To the design office,

We sell wiring accessories to contractors who run steel-wire-armoured cable on quays, farms and process plants. They want a round, four-way, surface-mounted junction box. At present they put an earth tag on every gland, and tags get forgotten. In this box, tightening a gland must earth it to all the others. We expect to sell 50,000 a year.

The box goes on two 5 mm wall screws at 105 mm centres, as on the boxes it replaces. Closed, it should stay within 135 x 105 mm on the wall and 70 mm high, and weigh no more than 0.5 kg. The four entries are 90 degrees apart and take brass M20 x 1.5 glands to IEC 60423, with hexagons up to 27 mm across flats and threads 10 to 15 mm long. We ship with every entry closed; a common hand tool should open one.

Inside, fitters need an opening of at least 70 mm, 40 mm of depth, and room for their own terminal block, 40 x 20 mm and 25 mm high, at least 5.5 mm from earthed metal. Circuits are 400 V, 32 A. An earth lead is fixed inside with an M4 x 6 screw. The bond between any two glands must equal at least 4 mm² of copper and survive 6 kA for 10 ms.

It must reach IP66, and IP68 at 2 m for 24 hours, in salt air from -50 to +100 °C. A wet hand must open and close it without tools, at 5 N m or less. Allow for a 300 N pull on a cable and 3 N m on an entry closure.

Works cost should stay under £7, complete. We have a press shop, machine shop, foundry contacts, plastics and rubber moulders, sheet-metal and wire workers, soldering and plating, and the usual stockists.

The designer's answer:

**A shell that won't rot at the bond**

The order contains two jobs that pull against each other: a watertight shell for salt air, and a metal path that joins four glands without the fitter doing anything.

A metal shell would do both at once. Cast iron fails on mass. The smallest shell that the limits allow, 70 mm inside and 40 mm deep with 4 mm walls, has about 18,800 mm² of mid-surface. That makes 18,800 x 4 x 7.2 g/cm³ = 0.54 kg before lugs or plugs. Die-cast aluminium is light enough, but salt water between aluminium and brass glands attacks the very joint that carries the earth. A coating would have to be masked there, and four entries would need tapping. I choose a plastic shell with a brass earth inside it.

The brass decides the plastic. If glass-filled nylon tries to shrink 0.5% round a rigid frame, it stays stretched by about 0.4 mm over the 84 mm between opposite bush ends, and at 100 °C it creeps under the seal's load. A low-shrink glass-filled polyester dough, BMC, avoids most of that stress and doesn't melt.

**One earth for four armours**

Each entry gets a brass bush with the M20 x 1.5 thread. Wire links between bushes would mean hand work on every box. A single stamped plate on the floor joins all four and also gives the M4 earth screws somewhere to go. It is brass, 0.8 mm thick, with four ears bent up. Each bush stands on the plate with its square head, and its barrel passes through an ear. Everything is soldered, so the contact between these parts doesn't depend on pressure through plastic.

The narrowest section is at the bush. The foot is 18.7 mm wide, so the plate there gives 18.7 x 0.8 = 15 mm². The two legs of the ear add 2 x 2.4 x 0.8 = 3.8 mm². At 28% of copper's conductivity, 18.8 mm² equals 5.3 mm² of copper. The fault warms it by ρI²t/(A²cd), about 20 K, which the solder tolerates.

The bushes could be pressed into a finished shell, but cured BMC cracks under a press fit and the joint would be a leak path. So the soldered frame is moulded in. The resin runs 1.2 mm over the end of each bush and leaves a 20.3 mm hole, so a gland or plug seals on unbroken resin. The seat is 31.5 mm across, for a 27 mm hexagon that measures 31.2 mm over its corners.

Cost decides how the bushes are made. Turned from 22.2 mm square bar, each would use 35 g of brass for a part of about 10 g. Four to a box, that is 100 g of swarf, or 5 tonnes a year. They are cold formed from wire, then tapped. The four small M4 inserts waste little and are turned. They are closed at the bottom so that they can't leak, and they are 6.5 mm long, which with 1.4 mm of resin beneath makes the floor 7.9 mm thick.

**How wide, how high**

A 70 mm bore would satisfy the opening but not the insulation. The seats would move in to about 38 mm from the centre, a 15 mm gland thread would end at 23 mm, and a terminal block reaching 20 mm would be only 3 mm away. With an 80 mm bore the seats lie at 43.2 mm and the thread ends at 28.2 mm, leaving 8.2 mm. The outside becomes 93.5 mm.

The entry axes are 19.8 mm above the wall, because the heads stand on the plate. The seats then reach up to 35.6 mm. The lid's stop is a shoulder at 37.5 mm, so a gland's corner passes 2.1 mm below the lid.

On the bare earth plate the terminal block would have no distance beneath it, so it stands on a spacer, injection moulded in glass-filled nylon. This is 6 mm high, so that a low one still gives 5.5 mm, and hollow below, with 2 mm walls. A rim of 40.5 x 20.5 mm inside keeps the block in the middle, pointing at two opposite entries. A fitter's cable tie, passed under the spacer's top, holds the block down. Two split pegs grip the threads of two floor inserts, which leaves the other two for earth leads.

**A lid for a wet hand**

Screws round a flange need a tool. Over-centre clips pull at a few points and leave the lid's stiffness to press the ring between them. A bayonet is quick, but puts the load on a few short, brittle lugs. A screw lid loads the ring evenly all round, so I accept the longer turning.

The thread is 87 x 1.5 mm and engages for nearly four turns. A 3 mm pitch would halve the turns, but its groove, twice as deep, would leave 1.5 mm of neck wall instead of 2.4 mm. The lead angle is 0.3 degrees, so the thread holds itself. I take 0.4 mm off the neck's diameters so that two moulded threads run freely.

The rim presses on a bought silicone O-ring, 77 x 2.5 mm, because silicone covers the temperature range. Stretched over a 79 mm groove wall, the cord thins to 2.47 mm; a groove 1.9 mm deep squeezes it by 23%. The skirt then lands on the shoulder, so a strong hand can't crush the ring. Eight nibs pinch it in place while the lid is off. Three lobes on the lid give a wet hand its grip.

**Closing the unused entries**

A thin membrane to knock out can't be closed again. I use screwed plugs for an 8 mm hexagon key, injection moulded in glass-filled nylon with the thread formed in the tool. A 1.15 mm step under the head lands on the seat when a 1.5 mm silicone washer is squeezed by 23%. At 3 N m the thrust is about 3/(0.2 x 0.020) = 750 N. On the step's 56 mm² that is 13 MPa, which BMC bears easily: its compressive strength is over 100 MPa.

**Pressing the shell round the metal**

At 50,000 a year, moulding tools pay, and moulded threads save machining. The body is compression moulded with the frame on the core's pins. Four side splits form the wall, seats and neck thread. The bore and the pads' inward faces have 0.6 degrees of draft, and the outer wall has 1 degree. Pads and slots round the bush heads open towards the rim, so the core draws straight out. The frame restrains shrinkage, so this tool is cut at true size. The lid shrinks freely; its tool is enlarged, and the part is unscrewed from its core.

The plate comes from a progressive die. Plate and bushes are stress relieved before nickel plating, because worked brass in farm air can crack.

Assembly starts in a jig: bushes through the ears, inserts from below, solder paste, one oven pass, wash. The frame is then moulded in, threads are gauged and continuity is tested. The spacer's pegs are pushed into their inserts. Washers go on the plugs and the plugs into the entries. The O-ring is pressed into the lid, and the lid is screwed on.

**Against the order**

- Size: met, 120 x 93.5 mm and 63.5 mm high.
- Mass: met by estimate, 0.40 kg: about 0.29 of BMC, 0.08 of brass and 0.03 of plugs and spacer. That leaves 0.10 kg for an inner cover.
- Wall screws: 6 mm holes at 105 mm centres, met. The flat round each hole is only 9.0 mm across before the blend to the wall starts, so a 10 mm screw head rides slightly on that blend. The blend must shrink from 1.5 to 0.8 mm, which widens the flat to 10.3 mm.
- Entries: met. The metal thread is 8.4 mm long, over five turns, and a 10 mm gland thread fills it, less the thickness of any sealing washer.
- Opening and depth: met, 80 mm and 49.3 mm. Between opposite bush heads the room narrows to 67.2 mm.
- Terminal block: met. At its sides it has 8.2 mm to the longest gland and 6.8 mm to a 9 mm washer on an earth screw, less up to 0.3 mm of play in the spacer's rim. Underneath, the spacer gives 6 mm. The block's top is then 25 + 6 = 31 mm above the plate, within the 49.3 mm. The spacer's pegs are a weak spot: they close across their slots but stay 3.9 mm wide along them, so the thread's 3.3 mm bore must shave about 0.3 mm off each edge. They need flats that narrow the grip to 2.8 mm along the slots, to pass the bore when closed. Whether they then go in unbroken is to be tested, and so is their grip.
- Earth lead: not yet sure. With 1.6 mm of lug and washer, an M4 x 6 reaches 4.4 mm below the plate's top. The tapping ends at 5.7 mm, and with 1.5 turns of tap lead the full thread ends at about 4.65 mm, so the margin is only 0.25 mm, and a thinner lug uses it up. The insert and its thread must grow by 0.5 mm, and the floor with them. An M4 x 8 would need 6.4 mm and is too long.
- Bond: 5.3 mm² of copper, met by calculation for the soldered brass; the contact in the gland threads and the 6 kA fault are to be tested.
- Cable pull: met at the bush. If only the two lower corners of its head bear, 300 N on 46 mm² is 6.5 MPa, far below the 100 MPa that BMC stands. The lugs, which pass the pull to the wall screws, are to be tested.
- Closure torque: 13 MPa at the seat, met there; the bush's hold in the resin is to be tested, and so is the higher torque of a gland spanner.
- IP66, IP68, salt air and the temperature range: to be tested. Water pressure pushes the lid further on.
- Lid by hand: no tool needed; about 4 N m greased is an estimate, to be tested.
- Closed entries, opened with a common key: met.
- Works cost: not costed. Formed bushes, moulded threads, one stamped plate and one solder pass serve it, but all parts, the inner cover included, still have to be priced against the £7.

The lid has no lock or tether. It can be dropped, and anyone can open it, so the circuit must be isolated first. Not everyone who unscrews it will know that, so protection from touch is missed: before release the box must gain an insulating cover under the lid that keeps fingers off the terminals and comes away only with a tool. Its fixing has to be worked out so that 70 mm of opening and, under the cover, 40 mm of depth remain. That depth ends 48.7 mm above the wall, 2.7 mm over the rim, and 0.5 mm higher once the floor is thickened for the earth screws, so either the cover rises into the lid or the body grows taller. The fixings have only the 5 mm between the opening and the bore. The cover also adds a part to the works cost. The model still lacks it.

design.py (build123d, millimetres) builds the pieces and their assembly, and ends with product, the parts list, where each made piece names the folder of its shop programs. Its other words: bodies: what moves as one, the first standing still; joins: how the copies of a body hold; joints: a tree, each at 0 in the pose drawn; after: joints that move first; holds_by: the pair that keeps a setting, or hand, or load; loose: taken away before the rest moves; stops: copies that meet at the end of a range; order: each copy with the way it comes from, and how far; show: about six seconds of the product at work; comes_out: pulls right out; yearly: how many are made in a year; spec: the ratings, loads, sizes and flows of such a product; turn: leaves its place by turning.

FILE: design.py
"""Round four-way M20 junction box with a screw lid and an earth plate that bonds all entries."""
from math import ceil, radians, sin, tan

from build123d import *


DRAFT, CORE_DRAFT = 1, 0.6

# Body: low-shrink BMC, moulded round the earth plate after the bushes and inserts have been soldered to it
BODY_D, BORE_D, RIM_D = 93.5, 80, 84.5
SHOULDER_Z, RIM_Z = 37.5, 46
FLOOR = 7.9
SHOULDER_R, EDGE_R = 1.2, 0.4
NECK_D, NECK_PITCH, NECK_DEPTH, NECK_PLAIN = 87, 1.5, 0.9, 1.2
NECK_PLAY = 0.4  # off the neck's diameters, so that the moulded lid runs freely
OVER_LUGS, LUG_T, LUG_TIP_R, LUG_ANGLE, LUG_BLEND = 120, 6, 6, 46, 1.5
FIXING_CENTRES, FIXING_D = 105, 6  # for two 5 mm wall screws

# Entries: M20 x 1.5 to IEC 60423, each with a flat gland seat; _AT sizes are measured from the middle of the box
ENTRIES, FIRST_ENTRY = 4, 45
ENTRY_D, ENTRY_PITCH = 20, 1.5
SEAT_AT, SEAT_D, SEAT_FLARE, SEAT_R = 43.2, 31.5, 2, 0.5  # takes a gland's hexagon of up to 27 across flats
MOUTH_D, LIP = 20.3, 1.2  # an M20 gland hole: the seat covers the bush's end, so an O-ring or washer seals on unbroken resin
PAD_AT, PAD_TOP, PAD_R = 35.3, 31.5, 4  # the pads close on the sides of each bush head without a gap
SLOT_AT, LEDGE_TOP, LEDGE_R = 37.3, 33.5, 1

BUSH_SQUARE, BUSH_CORNERS_D, BUSH_HEAD, CORNER_H = 22.2, 29, 3, 2
BARREL_D, BARREL_LEAD = 22.1, 0.3  # its knurl, 22.3 over the crests, is drawn plain

# Earth plate: each bush is soldered (Sn96Ag4) by its foot to the floor, and by its barrel and the back of its head to an ear
PLATE_D, PLATE_FLAT, EAR_AT = 78.6, 35, 36.6
PLATE_T, BEND_R, EAR_W, EAR_HOLE_D, EAR_WINDOW, WINDOW_AT = 0.8, 0.7, 25.2, 22.4, 20.4, 34.8
# Plate and bushes are stress relieved for an hour at 280 C before plating, against season cracking

# Floor insert, for an M4 x 6 screw with lug and washer: its collar is soldered into the plate, just below the top; its knurl is drawn plain
INSERT_CIRCLE, INSERT_THREAD, INSERT_MOUTH, COLLAR_D, COLLAR_H = 60, 4, 4.6, 5.5, 0.7
INSERT_D, INSERT_L, INSERT_BREAK, WAIST_D, WAIST_W = 7, 6.5, 0.5, 6, 1.5
TAP_DRILL, DRILL_DEPTH, TAP_DEPTH, SOLDER_GAP = 3.3, 6.7, 5.6, 0.08

# Blanking plug, M20 x 1.5, for an 8 mm key to ISO 2936
PLUG_D, PLUG_FACE_D, PLUG_HEAD, PLUG_EDGE, PLUG_L, PLUG_LEAD = 25.5, 19, 4.2, 1, 10.5, 1.2
KEY_AF, DIMPLE_D, DIMPLE_H, RECESS_D, RECESS_H = 8.1, 3, 0.9, 11, 0.2
SOCKET_DEPTH, SOCKET_R, RELIEF_D, RELIEF_W = 11, 1, 18, 1.2
STOP_D, STOP_H = 22, 1.15  # a step under the head lands on the seat when the washer is squeezed by 23%
WASHER_BORE, WASHER_T = 21.5, 1.5  # 70 Shore A, stretched over the step

# Block spacer: it lifts the fitter's terminal block, 40 x 20, off the earth plate; its split pegs grip the threads of two floor inserts
BLOCK_L, BLOCK_W, SPACER_H, SPACER_RIM, SPACER_WALL = 40.5, 20.5, 6, 2, 2
ARM_W, TIE_W = 8, 12  # a cable tie passes under the spacer's top
PEG_D, PEG_L, PEG_LEAD, PEG_GRIP, PEG_SPLIT = 2.8, 5, 0.6, 0.4, 1.2
PEG_PRESS = 0.06  # the pegs' grip is that much wider than the thread's major diameter

# Lid: it screws on the neck for about four turns; its skirt stops on the shoulder when the rim has squeezed the ring by 23%
LID_D, SKIRT_H, SKIRT_R = 93, 13.5, 4.5
GRIP_D, GRIP_Z, GRIP_BLEND = 82.5, 23.5, 0.8
LOBES, LOBE_TIP, LOBE_R, LOBE_BLEND = 3, 43.7, 12, 18
CROWN_D, LID_H, CROWN_R, CROWN_SLOPE = 76, 26, 4, 25
LID_TOP, ROOM_D, ROOM_R, LID_LEAD = 5.5, 74, 3, 0.5
RING_BORE, RING_CORD, RING_STRETCH, GROOVE_W, GROOVE_DEPTH = 77, 2.5, 2, 3.15, 1.9  # about 4 N m shuts the lid
NIBS, NIB_L, NIB_OUT, NIB_H = 8, 5, 1, 1.6  # they pinch the ring in its groove

LID_ASIDE, LID_DROP, LID_TILT, LID_TURN = 71.5, 3.2, 5, 49

PLATE_Z = FLOOR + PLATE_T
ENTRY_Z = PLATE_Z + BUSH_SQUARE / 2
BARREL_L = SEAT_AT - LIP - EAR_AT
BUSH_MOUTH = (MOUTH_D - ENTRY_D) / 2
PLATE_HOLE_D = COLLAR_D + 2 * SOLDER_GAP
PLUG_AT = SEAT_AT + STOP_H
NECK_H = RIM_Z - SHOULDER_Z
THREAD_TOP = RIM_Z - NECK_PLAIN
ENTRY_ANGLES = [FIRST_ENTRY + 360 / ENTRIES * k for k in range(ENTRIES)]
INSERT_PLACES = [Rot(0, 0, a - FIRST_ENTRY) * Pos(INSERT_CIRCLE / 2, 0) for a in ENTRY_ANGLES]
UP = (Align.CENTER, Align.CENTER, Align.MIN)


def lean(height, angle=DRAFT):
    """How far a face at that angle runs out over that height."""
    return height * tan(radians(angle))


def entry(angle, at):
    """A place on an entry's axis, with z pointing out of the box."""
    return Rot(0, 0, angle) * Plane.YZ.offset(at).location * Pos(0, ENTRY_Z)


def corner(sketch, x, y):
    """The corner of a sketch that lies nearest to a point."""
    return sketch.vertices().sort_by_distance((x, y, 0))[0]


def make_neck():
    """The sealing rim and the neck, with the right-hand 60 degree thread that the lid screws on."""
    crest, rim = (NECK_D - NECK_PLAY) / 2, RIM_D / 2
    start, over = SHOULDER_Z - NECK_PITCH, 0.05
    with BuildPart() as groove:
        with BuildSketch(Plane.XZ):
            with Locations((crest + over, start)):
                Trapezoid(NECK_PITCH * 7 / 8 + 2 * lean(over, 30), NECK_DEPTH + over, 60, rotation=90, align=(Align.CENTER, Align.MIN))
        sweep(path=Helix(NECK_PITCH, NECK_PITCH, crest, (0, 0, start), mode=Mode.PRIVATE), is_frenet=True)
    with BuildPart() as neck:
        with BuildSketch(Plane.XZ) as section:
            Polygon((0, SHOULDER_Z), (crest, SHOULDER_Z), (crest, THREAD_TOP - NECK_DEPTH), (rim, THREAD_TOP), (rim, RIM_Z), (0, RIM_Z), align=None)
            fillet(corner(section, rim, RIM_Z), EDGE_R)
        revolve()
        for turn in range(ceil((THREAD_TOP - start) / NECK_PITCH)):
            add(Pos(0, 0, turn * NECK_PITCH) * groove.part, mode=Mode.SUBTRACT)
    return neck.part


def make_room():
    """The room above the plate: the bore, less four pads that hold the bush heads, each with a slot and a ledge over the head."""
    slot_z = PLATE_Z + BUSH_SQUARE - CORNER_H
    with BuildPart() as pad:
        with BuildSketch(Plane.XZ) as side:
            Polygon((PAD_AT, PLATE_Z), (BORE_D, PLATE_Z), (BORE_D, PAD_TOP), (PAD_AT + lean(PAD_TOP - PLATE_Z, CORE_DRAFT), PAD_TOP), align=None)
            fillet(corner(side, PAD_AT, PAD_TOP), PAD_R)
        extrude(amount=BUSH_SQUARE, both=True)
        with Locations((0, 0, slot_z)):
            Box(2 * BORE_D, BUSH_SQUARE, RIM_Z, align=UP, mode=Mode.SUBTRACT)
        with BuildSketch(Plane.XZ) as side:
            Polygon((SLOT_AT, slot_z), (BORE_D, slot_z), (BORE_D, LEDGE_TOP), (SLOT_AT + lean(LEDGE_TOP - slot_z, CORE_DRAFT), LEDGE_TOP), align=None)
            fillet(corner(side, SLOT_AT, LEDGE_TOP), LEDGE_R)
        extrude(amount=BUSH_SQUARE, both=True)
    with BuildPart() as room:
        with Locations((0, 0, PLATE_Z)):
            Cone(BORE_D / 2 - lean(RIM_Z - PLATE_Z, CORE_DRAFT), BORE_D / 2, RIM_Z - PLATE_Z, align=UP)
        with PolarLocations(0, ENTRIES, FIRST_ENTRY):
            add(pad.part, mode=Mode.SUBTRACT)
    return room.part


def make_outside():
    """The body before it is hollowed: lugs, wall, gland seats with their mouths, and neck."""
    r, foot = BODY_D / 2, BODY_D / 2 - lean(LUG_T)
    point = OVER_LUGS / 2 + LUG_TIP_R * (1 / sin(radians(LUG_ANGLE)) - 1)
    root = lean(point - PAD_AT, LUG_ANGLE)
    with BuildPart() as outside:
        with BuildSketch() as lugs:
            Polygon((point, 0), (PAD_AT, root), (-PAD_AT, root), (-point, 0), (-PAD_AT, -root), (PAD_AT, -root), align=None)
            fillet([corner(lugs, point, 0), corner(lugs, -point, 0)], LUG_TIP_R)
        extrude(amount=2 * LUG_T, taper=DRAFT)
        with BuildSketch(Plane.XZ) as section:
            Polygon((0, 0), (point, 0), (point, LUG_T - lean(point - foot)), (foot, LUG_T), (foot - 0.5, 2 * LUG_T), (0, 2 * LUG_T), align=None)
            fillet(corner(section, foot, LUG_T), LUG_BLEND)
        revolve(mode=Mode.INTERSECT)
        with BuildSketch(Plane.XZ) as section:
            Polygon((0, 0), (r, 0), (r - lean(SHOULDER_Z), SHOULDER_Z), (0, SHOULDER_Z), align=None)
            fillet(corner(section, r, SHOULDER_Z), SHOULDER_R)
        revolve()
        with Locations(*[entry(a, SEAT_AT) for a in ENTRY_ANGLES]):
            Cone(SEAT_D / 2, SEAT_D / 2 + lean(r - SEAT_AT, SEAT_FLARE), r - SEAT_AT, align=UP, mode=Mode.SUBTRACT)
        fillet([e for e in outside.edges(Select.LAST) if e.geom_type == GeomType.BSPLINE], SEAT_R)
        with Locations(*[entry(a, SEAT_AT) for a in ENTRY_ANGLES]):
            Cylinder(MOUTH_D / 2, 2 * LIP, mode=Mode.SUBTRACT)
        add(make_neck())
    return outside.part


def make_fixing_holes():
    with BuildPart() as holes:
        with GridLocations(FIXING_CENTRES, 0, 2, 1):
            Cone(FIXING_D / 2 + lean(LUG_T), FIXING_D / 2, LUG_T, align=UP)
    return holes.part


def make_metalwork():
    """What the resin flows round: plate, bushes, inserts and their solder, with the bores shut by the tool's pins."""
    with BuildPart() as metal:
        with Locations((0, 0, FLOOR)):
            add(make_earth_plate())
            with Locations(*INSERT_PLACES):
                add(make_insert_outside())
                Cylinder(PLATE_HOLE_D / 2, PLATE_T, align=UP)
        with Locations(*[entry(a, EAR_AT) for a in ENTRY_ANGLES]):
            add(make_bush_outside())
            Cylinder(EAR_HOLE_D / 2, PLATE_T, align=UP)
            with Locations((0, (CORNER_H - BUSH_SQUARE) / 2, -BUSH_HEAD)):  # solder fillets fill the head's lower corners
                Box(BUSH_SQUARE, CORNER_H, BUSH_HEAD, align=UP)
    return metal.part


def make_body():
    with BuildPart() as body:
        add(make_outside())
        add([make_room(), make_fixing_holes()], mode=Mode.SUBTRACT)
        add(make_metalwork(), mode=Mode.SUBTRACT)
    return body.part


def make_lid():
    r, thread = LID_D / 2, NECK_D / 2
    groove, ceiling, grip_h = (RING_BORE + RING_STRETCH) / 2, LID_H - LID_TOP, GRIP_Z - NECK_H
    with BuildPart() as lid:
        with BuildSketch(Plane.XZ) as skirt:
            Polygon((0, 0), (r, 0), (r - lean(SKIRT_H), SKIRT_H), (0, SKIRT_H), align=None)
            fillet(corner(skirt, r, SKIRT_H), SKIRT_R)
            fillet(corner(skirt, r, 0), EDGE_R)
        revolve()
        with BuildSketch(Plane.XY.offset(NECK_H)) as grip:
            Circle(GRIP_D / 2 + lean(grip_h))
            with PolarLocations(LOBE_TIP - LOBE_R, LOBES, 180 / LOBES):
                Circle(LOBE_R + lean(grip_h))
            fillet([v for v in grip.vertices() if abs(v.Y) > 1], LOBE_BLEND)
        extrude(amount=grip_h, taper=DRAFT)
        fillet(lid.edges().filter_by_position(Axis.Z, SKIRT_H - 1, SKIRT_H).filter_by(lambda e: e.is_interior), GRIP_BLEND)
        fillet(lid.faces().sort_by(Axis.Z)[-1].edges(), EDGE_R)
        with BuildSketch(Plane.XZ) as crown:
            Polygon((0, GRIP_Z), (CROWN_D / 2, GRIP_Z), (CROWN_D / 2 - lean(LID_H - GRIP_Z, CROWN_SLOPE), LID_H), (0, LID_H), align=None)
            fillet(corner(crown, CROWN_D / 2, LID_H), CROWN_R)
        revolve()
        with BuildSketch(Plane.XZ) as inside:  # thread (plain, at its major diameter), ring groove and room
            Polygon((0, 0), (thread + LID_LEAD, 0), (thread, LID_LEAD), (thread, NECK_H - NECK_PLAIN), (groove + GROOVE_W, NECK_H),
                    (groove + GROOVE_W, NECK_H + GROOVE_DEPTH), (groove, NECK_H + GROOVE_DEPTH), (groove, NECK_H),
                    (ROOM_D / 2, NECK_H), (ROOM_D / 2 - lean(ceiling - NECK_H), ceiling), (0, ceiling), align=None)
            fillet(corner(inside, ROOM_D / 2, ceiling), ROOM_R)
        revolve(mode=Mode.SUBTRACT)
        with BuildSketch(Plane.XY.offset(NECK_H + GROOVE_DEPTH)):
            with PolarLocations(groove + GROOVE_W, NIBS):
                SlotOverall(NIB_L, 2 * NIB_OUT, rotation=90)
        extrude(amount=-NIB_H)
    return lid.part


def make_earth_plate():
    """A floor disc with an ear round each bush, behind its head; a window through each bend lets the head stand flat on the floor."""
    axis_z, heel = ENTRY_Z - FLOOR, EAR_AT + PLATE_T
    with BuildPart() as ear:
        with BuildSketch(Plane.XZ) as side:
            Polygon((PLATE_FLAT, 0), (heel, 0), (heel, RIM_Z), (EAR_AT, RIM_Z), (EAR_AT, PLATE_T), (PLATE_FLAT, PLATE_T), align=None)
            fillet(corner(side, EAR_AT, PLATE_T), BEND_R)
            fillet(corner(side, heel, 0), BEND_R + PLATE_T)
        extrude(amount=EAR_W / 2, both=True)
        with BuildSketch(Plane.YZ):
            Rectangle(EAR_W, axis_z, align=(Align.CENTER, Align.MIN))
            with Locations((0, axis_z)):
                Circle(EAR_W / 2)
        extrude(amount=BORE_D, mode=Mode.INTERSECT)
    with BuildPart() as window:
        with BuildSketch(Plane.YZ.offset(WINDOW_AT)):
            Rectangle(EAR_WINDOW, axis_z, align=(Align.CENTER, Align.MIN))
            with Locations((0, axis_z)):
                Circle(EAR_HOLE_D / 2)
        extrude(amount=BORE_D)
    with BuildPart() as plate:
        with BuildSketch():
            Circle(PLATE_D / 2)
            Rectangle(2 * PLATE_FLAT, 2 * PLATE_FLAT, FIRST_ENTRY, mode=Mode.INTERSECT)
            with Locations(*INSERT_PLACES):
                Circle(PLATE_HOLE_D / 2, mode=Mode.SUBTRACT)
        extrude(amount=PLATE_T)
        with PolarLocations(0, ENTRIES, FIRST_ENTRY):
            add(ear.part)
            add(window.part, mode=Mode.SUBTRACT)
    return plate.part


def make_bush_outside():
    """The origin is under the head; the barrel points to +z. The resin takes a gland's torque from the square head and the knurl."""
    with BuildPart() as bush:
        with BuildSketch():
            Rectangle(BUSH_SQUARE, BUSH_SQUARE)
            Circle(BUSH_CORNERS_D / 2, mode=Mode.INTERSECT)
        extrude(amount=-BUSH_HEAD)
        Cylinder(BARREL_D / 2, BARREL_L, align=UP)
        chamfer(bush.edges().sort_by(Axis.Z)[-1], BARREL_LEAD)
    return bush.part


def make_entry_bush():
    with BuildPart() as bush:
        add(make_bush_outside())
        Hole(ENTRY_D / 2)
        chamfer(bush.edges(Select.LAST).filter_by(GeomType.CIRCLE), BUSH_MOUTH)
    return bush.part


def make_insert_outside():
    """The origin is under the collar, against the plate's underside. The resin keys into the waist and the knurl."""
    with BuildPart() as insert:
        Cylinder(COLLAR_D / 2, COLLAR_H, align=UP)
        with Locations((0, 0, -INSERT_L / 2)):
            Cylinder(INSERT_D / 2, INSERT_L)
            Cylinder(INSERT_D / 2, WAIST_W, mode=Mode.SUBTRACT)
            Cylinder(WAIST_D / 2, WAIST_W)
        chamfer(insert.edges().sort_by(Axis.Z)[0], INSERT_BREAK)
    return insert.part


def make_floor_insert():
    with BuildPart() as insert:
        add(make_insert_outside())
        with Locations((0, 0, COLLAR_H)):
            Hole(TAP_DRILL / 2, DRILL_DEPTH)
            CounterSinkHole(INSERT_THREAD / 2, INSERT_MOUTH / 2, TAP_DEPTH, 90)
    return insert.part


def make_plug():
    """The origin is under the head; the shank points to -z."""
    r, recess = ENTRY_D / 2, RECESS_H - PLUG_L
    with BuildPart() as plug:
        with BuildSketch(Plane.XZ) as section:
            Polygon((0, recess + DIMPLE_H), (DIMPLE_D / 2, recess), (RECESS_D / 2, recess), (RECESS_D / 2, -PLUG_L),
                    (r - PLUG_LEAD, -PLUG_L), (r, PLUG_LEAD - PLUG_L), (r, -STOP_H - RELIEF_W), (RELIEF_D / 2, -STOP_H - RELIEF_W / 2),
                    (RELIEF_D / 2, -STOP_H), (STOP_D / 2, -STOP_H), (STOP_D / 2, 0),
                    (PLUG_D / 2, 0), (PLUG_D / 2 - lean(PLUG_EDGE), PLUG_EDGE), (PLUG_FACE_D / 2, PLUG_HEAD), (0, PLUG_HEAD), align=None)
            fillet([corner(section, PLUG_D / 2, PLUG_EDGE), corner(section, PLUG_FACE_D / 2, PLUG_HEAD)], PLUG_EDGE)
            fillet(corner(section, RELIEF_D / 2, -STOP_H), EDGE_R)
        revolve()
        with BuildSketch(Plane.XY.offset(PLUG_HEAD)):
            RegularPolygon(KEY_AF / 2 + lean(SOCKET_DEPTH, CORE_DRAFT), 6, major_radius=False)
        extrude(amount=-SOCKET_DEPTH, taper=CORE_DRAFT, mode=Mode.SUBTRACT)
        fillet(plug.faces().sort_by_distance((0, 0, PLUG_HEAD - SOCKET_DEPTH))[0].edges(), SOCKET_R)
    return plug.part


def make_plug_washer():
    with BuildPart() as washer:
        with BuildSketch():
            Circle(PLUG_D / 2)
            Circle(WASHER_BORE / 2, mode=Mode.SUBTRACT)
        extrude(amount=WASHER_T)
    return washer.part


def make_block_spacer():
    """The origin is on the earth plate; the block lies along x, and the pegs point to -z."""
    length, width, grip = BLOCK_L + 2 * SPACER_WALL, BLOCK_W + 2 * SPACER_WALL, (INSERT_THREAD + PEG_PRESS) / 2
    with BuildPart() as peg:
        with BuildSketch(Plane.XZ):
            Polygon((0, -PEG_L), (PEG_D / 2, -PEG_L), (grip, PEG_LEAD - PEG_L), (grip, PEG_LEAD + PEG_GRIP - PEG_L), (PEG_D / 2, 0), (0, 0), align=None)
        revolve()
    with BuildPart() as spacer:
        with BuildSketch():
            SlotOverall(INSERT_CIRCLE + ARM_W, ARM_W, rotation=180 / ENTRIES)
        extrude(amount=SPACER_WALL)
        with BuildSketch():
            Rectangle(length, width)
        extrude(amount=SPACER_H + SPACER_RIM, taper=DRAFT)
        with BuildSketch(Plane.XY.offset(SPACER_H + SPACER_RIM)):
            Rectangle(BLOCK_L, BLOCK_W)
        extrude(amount=-SPACER_RIM, taper=DRAFT, mode=Mode.SUBTRACT)
        for hollow in ((BLOCK_L, BLOCK_W), (TIE_W, 2 * width)):
            with BuildSketch():
                Rectangle(*hollow)
            extrude(amount=SPACER_H - SPACER_WALL, taper=DRAFT, mode=Mode.SUBTRACT)
        with PolarLocations(INSERT_CIRCLE / 2, 2, 180 / ENTRIES):
            add(peg.part)
            with Locations((0, 0, -PEG_L)):
                Box(PEG_SPLIT, 2 * INSERT_THREAD, PEG_L, align=UP, mode=Mode.SUBTRACT)
    return spacer.part


def make_lid_seal():
    """The O-ring as it sits, stretched on the inner wall of its groove."""
    with BuildPart() as ring:
        Torus((RING_BORE + RING_STRETCH + RING_CORD) / 2, RING_CORD / 2)
    return ring.part


if __name__ == "__main__":
    bush, insert, plug, washer = make_entry_bush(), make_floor_insert(), make_plug(), make_plug_washer()
    lid_place = Pos(-LID_ASIDE, 0, RIM_Z - LID_DROP) * Rot(0, -LID_TILT, 0) * Rot(0, 0, LID_TURN)
    assembly = Compound(children=[
        make_body(),  # Body-1
        Pos(0, 0, FLOOR) * make_earth_plate(),  # Earth plate-1
        *[Pos(0, 0, FLOOR) * place * insert for place in INSERT_PLACES],  # Floor insert
        *[entry(a, EAR_AT) * bush for a in ENTRY_ANGLES],  # Entry bush
        Pos(0, 0, PLATE_Z) * Rot(0, 0, FIRST_ENTRY) * make_block_spacer(),  # Block spacer-1
        *[entry(a, SEAT_AT) * washer for a in ENTRY_ANGLES],  # Plug washer
        *[entry(a, PLUG_AT) * plug for a in ENTRY_ANGLES],  # Plug
        lid_place * make_lid(),  # Lid-1
        lid_place * Pos(0, 0, NECK_H + GROOVE_DEPTH - RING_CORD / 2) * make_lid_seal(),  # Lid seal-1
    ])

NECK_THREAD = {"male": True, "d": NECK_D, "pitch": NECK_PITCH, "from": [0, 0, SHOULDER_Z], "to": [0, 0, THREAD_TOP]}
LID_THREAD = {"male": False, "d": NECK_D, "pitch": NECK_PITCH, "from": [0, 0, LID_LEAD], "to": [0, 0, NECK_H - NECK_PLAIN]}
PLUG_THREAD = {"male": True, "d": ENTRY_D, "pitch": ENTRY_PITCH, "from": [0, 0, PLUG_LEAD - PLUG_L], "to": [0, 0, -STOP_H - RELIEF_W]}
BUSH_THREAD = {"male": False, "d": ENTRY_D, "pitch": ENTRY_PITCH, "from": [0, 0, -BUSH_HEAD], "to": [0, 0, BARREL_L]}
OUT = {k: Vector(1, 0).rotate(Axis.Z, a) for k, a in enumerate(ENTRY_ANGLES, 1)}
SEATS = {k: way * SEAT_AT + Vector(0, 0, ENTRY_Z) for k, way in OUT.items()}
PLUG_OUT = 360 * (PLUG_L / ENTRY_PITCH + 3)
LID_RISE = lean(LID_ASIDE, LID_TILT / 2)
LID_SHUT = LID_DROP - NECK_H - LID_RISE

product = {
    "name": "Round four-way junction box, M20",
    "yearly": 50000,
    "pieces": {
        "Body": {"folder": "body", "material": "BMC", "finish": "#b4b9cb plastic", "threads": [NECK_THREAD]},
        "Lid": {"folder": "lid", "material": "BMC", "finish": "#b4b9cb plastic", "threads": [LID_THREAD]},
        "Earth plate": {"folder": "earth_plate", "material": "brass C260", "finish": "nickel"},
        "Entry bush": {"folder": "entry_bush", "material": "brass C260", "finish": "nickel", "threads": [BUSH_THREAD]},
        "Floor insert": {"folder": "floor_insert", "material": "brass C360", "finish": "brass"},
        "Block spacer": {"folder": "block_spacer", "material": "PA6-GF30", "finish": "#9b9996 plastic"},
        "Plug": {"folder": "plug", "material": "PA6-GF30", "finish": "#9b9996 plastic", "threads": [PLUG_THREAD]},
        "Plug washer": {"folder": "plug_washer", "material": "silicone", "finish": "black rubber"},
        "Lid seal": {"bought": f"O-ring {RING_BORE}x{RING_CORD}, silicone 50 Shore A, greased", "material": "silicone", "finish": "black rubber"},
    },
    "bodies": {"box": ["Body-1"], "lid": ["Lid-1", "Lid seal-1"], **{f"plug {k}": [f"Plug-{k}", f"Plug washer-{k}"] for k in OUT}},
    "joins": [*[[f"{piece}-{k}", other, how] for piece in ("Entry bush", "Floor insert") for k in OUT
                for other, how in (("Earth plate-1", "solder"), ("Body-1", "overmould"))],
              *[["Block spacer-1", f"Floor insert-{k}", "press"] for k in (2, 4)],
              ["Earth plate-1", "Body-1", "overmould"], ["Lid seal-1", "Lid-1", "press"]],
    "joints": [
        {"name": "lid", "type": "turn-slide", "on": "box", "moves": "lid", "loose": True, "holds_by": "posed",
         "at": [-LID_ASIDE / 2, 0, RIM_Z - LID_DROP + LID_RISE / 2], "axis": [0, 0, 1], "about": [-lean(1, LID_TILT / 2), 0, 1],
         "range": {"slide": [LID_SHUT, 20], "turn": [0, 180]}, "after": {"lid.turn": 180}},
        *[{"name": f"plug {k}", "type": "screw", "on": "box", "moves": f"plug {k}", "at": SEATS[k], "axis": OUT[k],
           "pitch": ENTRY_PITCH, "range": [0, PLUG_OUT], "comes_out": True} for k in OUT]],
    "stops": [{"joint": "lid.slide", "at": LID_SHUT, "between": ["Lid-1", "Body-1"]},
              *[{"joint": f"plug {k}", "at": 0, "between": [f"Plug-{k}", "Body-1"]} for k in OUT]],
    "order": [{"group": "earth", "steps": [{"put": ["Earth plate-1"]},  # all eight joints are soldered in one oven pass
                                           *[{"put": [f"Entry bush-{k}"], "from": -OUT[k], "travel": 15} for k in OUT],
                                           {"put": [f"Floor insert-{k}" for k in OUT], "from": [0, 0, -1], "travel": 10}]},
              {"put": ["@earth"]},
              {"put": ["Body-1"], "from": [0, 0, -1], "travel": RIM_Z},  # the body is moulded round them
              {"put": ["Block spacer-1"], "from": [0, 0, 1], "travel": RIM_Z},
              *[{"group": f"plug {k}", "steps": [{"put": [f"Plug-{k}"]}, {"put": [f"Plug washer-{k}"], "from": -OUT[k], "travel": 15}]} for k in OUT],
              *[{"put": [f"@plug {k}"], "from": OUT[k], "travel": 20} for k in OUT],
              {"group": "lid", "steps": [{"put": ["Lid-1"]}, {"put": ["Lid seal-1"], "from": [lean(1, LID_TILT), 0, -1], "travel": 15}]},
              {"put": ["@lid"], "from": [0, 0, 1], "travel": 20}],
    "show": [{"move": {"plug 4": PLUG_OUT}, "seconds": 1.5}, {"move": {"plug 4": 0}, "seconds": 1.5},
             {"move": {"lid.slide": 6}, "seconds": 0.5}, {"move": {"lid.turn": 180}, "seconds": 1.5}, {"move": {"lid.slide": LID_SHUT}, "seconds": 1.5}],
    # The box has no live parts: the electrical figures are those of the circuits that it houses
    "spec": {"volts": 400, "amps": 32, "hz": 50, "ka": 6, "watts_lost": 2, "ip": 68,
             "loads": [{"joint": "plug 1", "newton_metres": 3}, {"on": "Entry bush-2", "newtons": 300, "way": OUT[2]}],
             "mates": [*[["Body-1", "gland hole M20", SEATS[k], OUT[k]] for k in OUT], *[[f"Entry bush-{k}", f"M{ENTRY_D}x{ENTRY_PITCH}"] for k in OUT],
                       ["Plug-1", "gland M20"], ["Floor insert-1", f"M{INSERT_THREAD}"], ["Body-1", f"holes {FIXING_CENTRES}"]]},
}
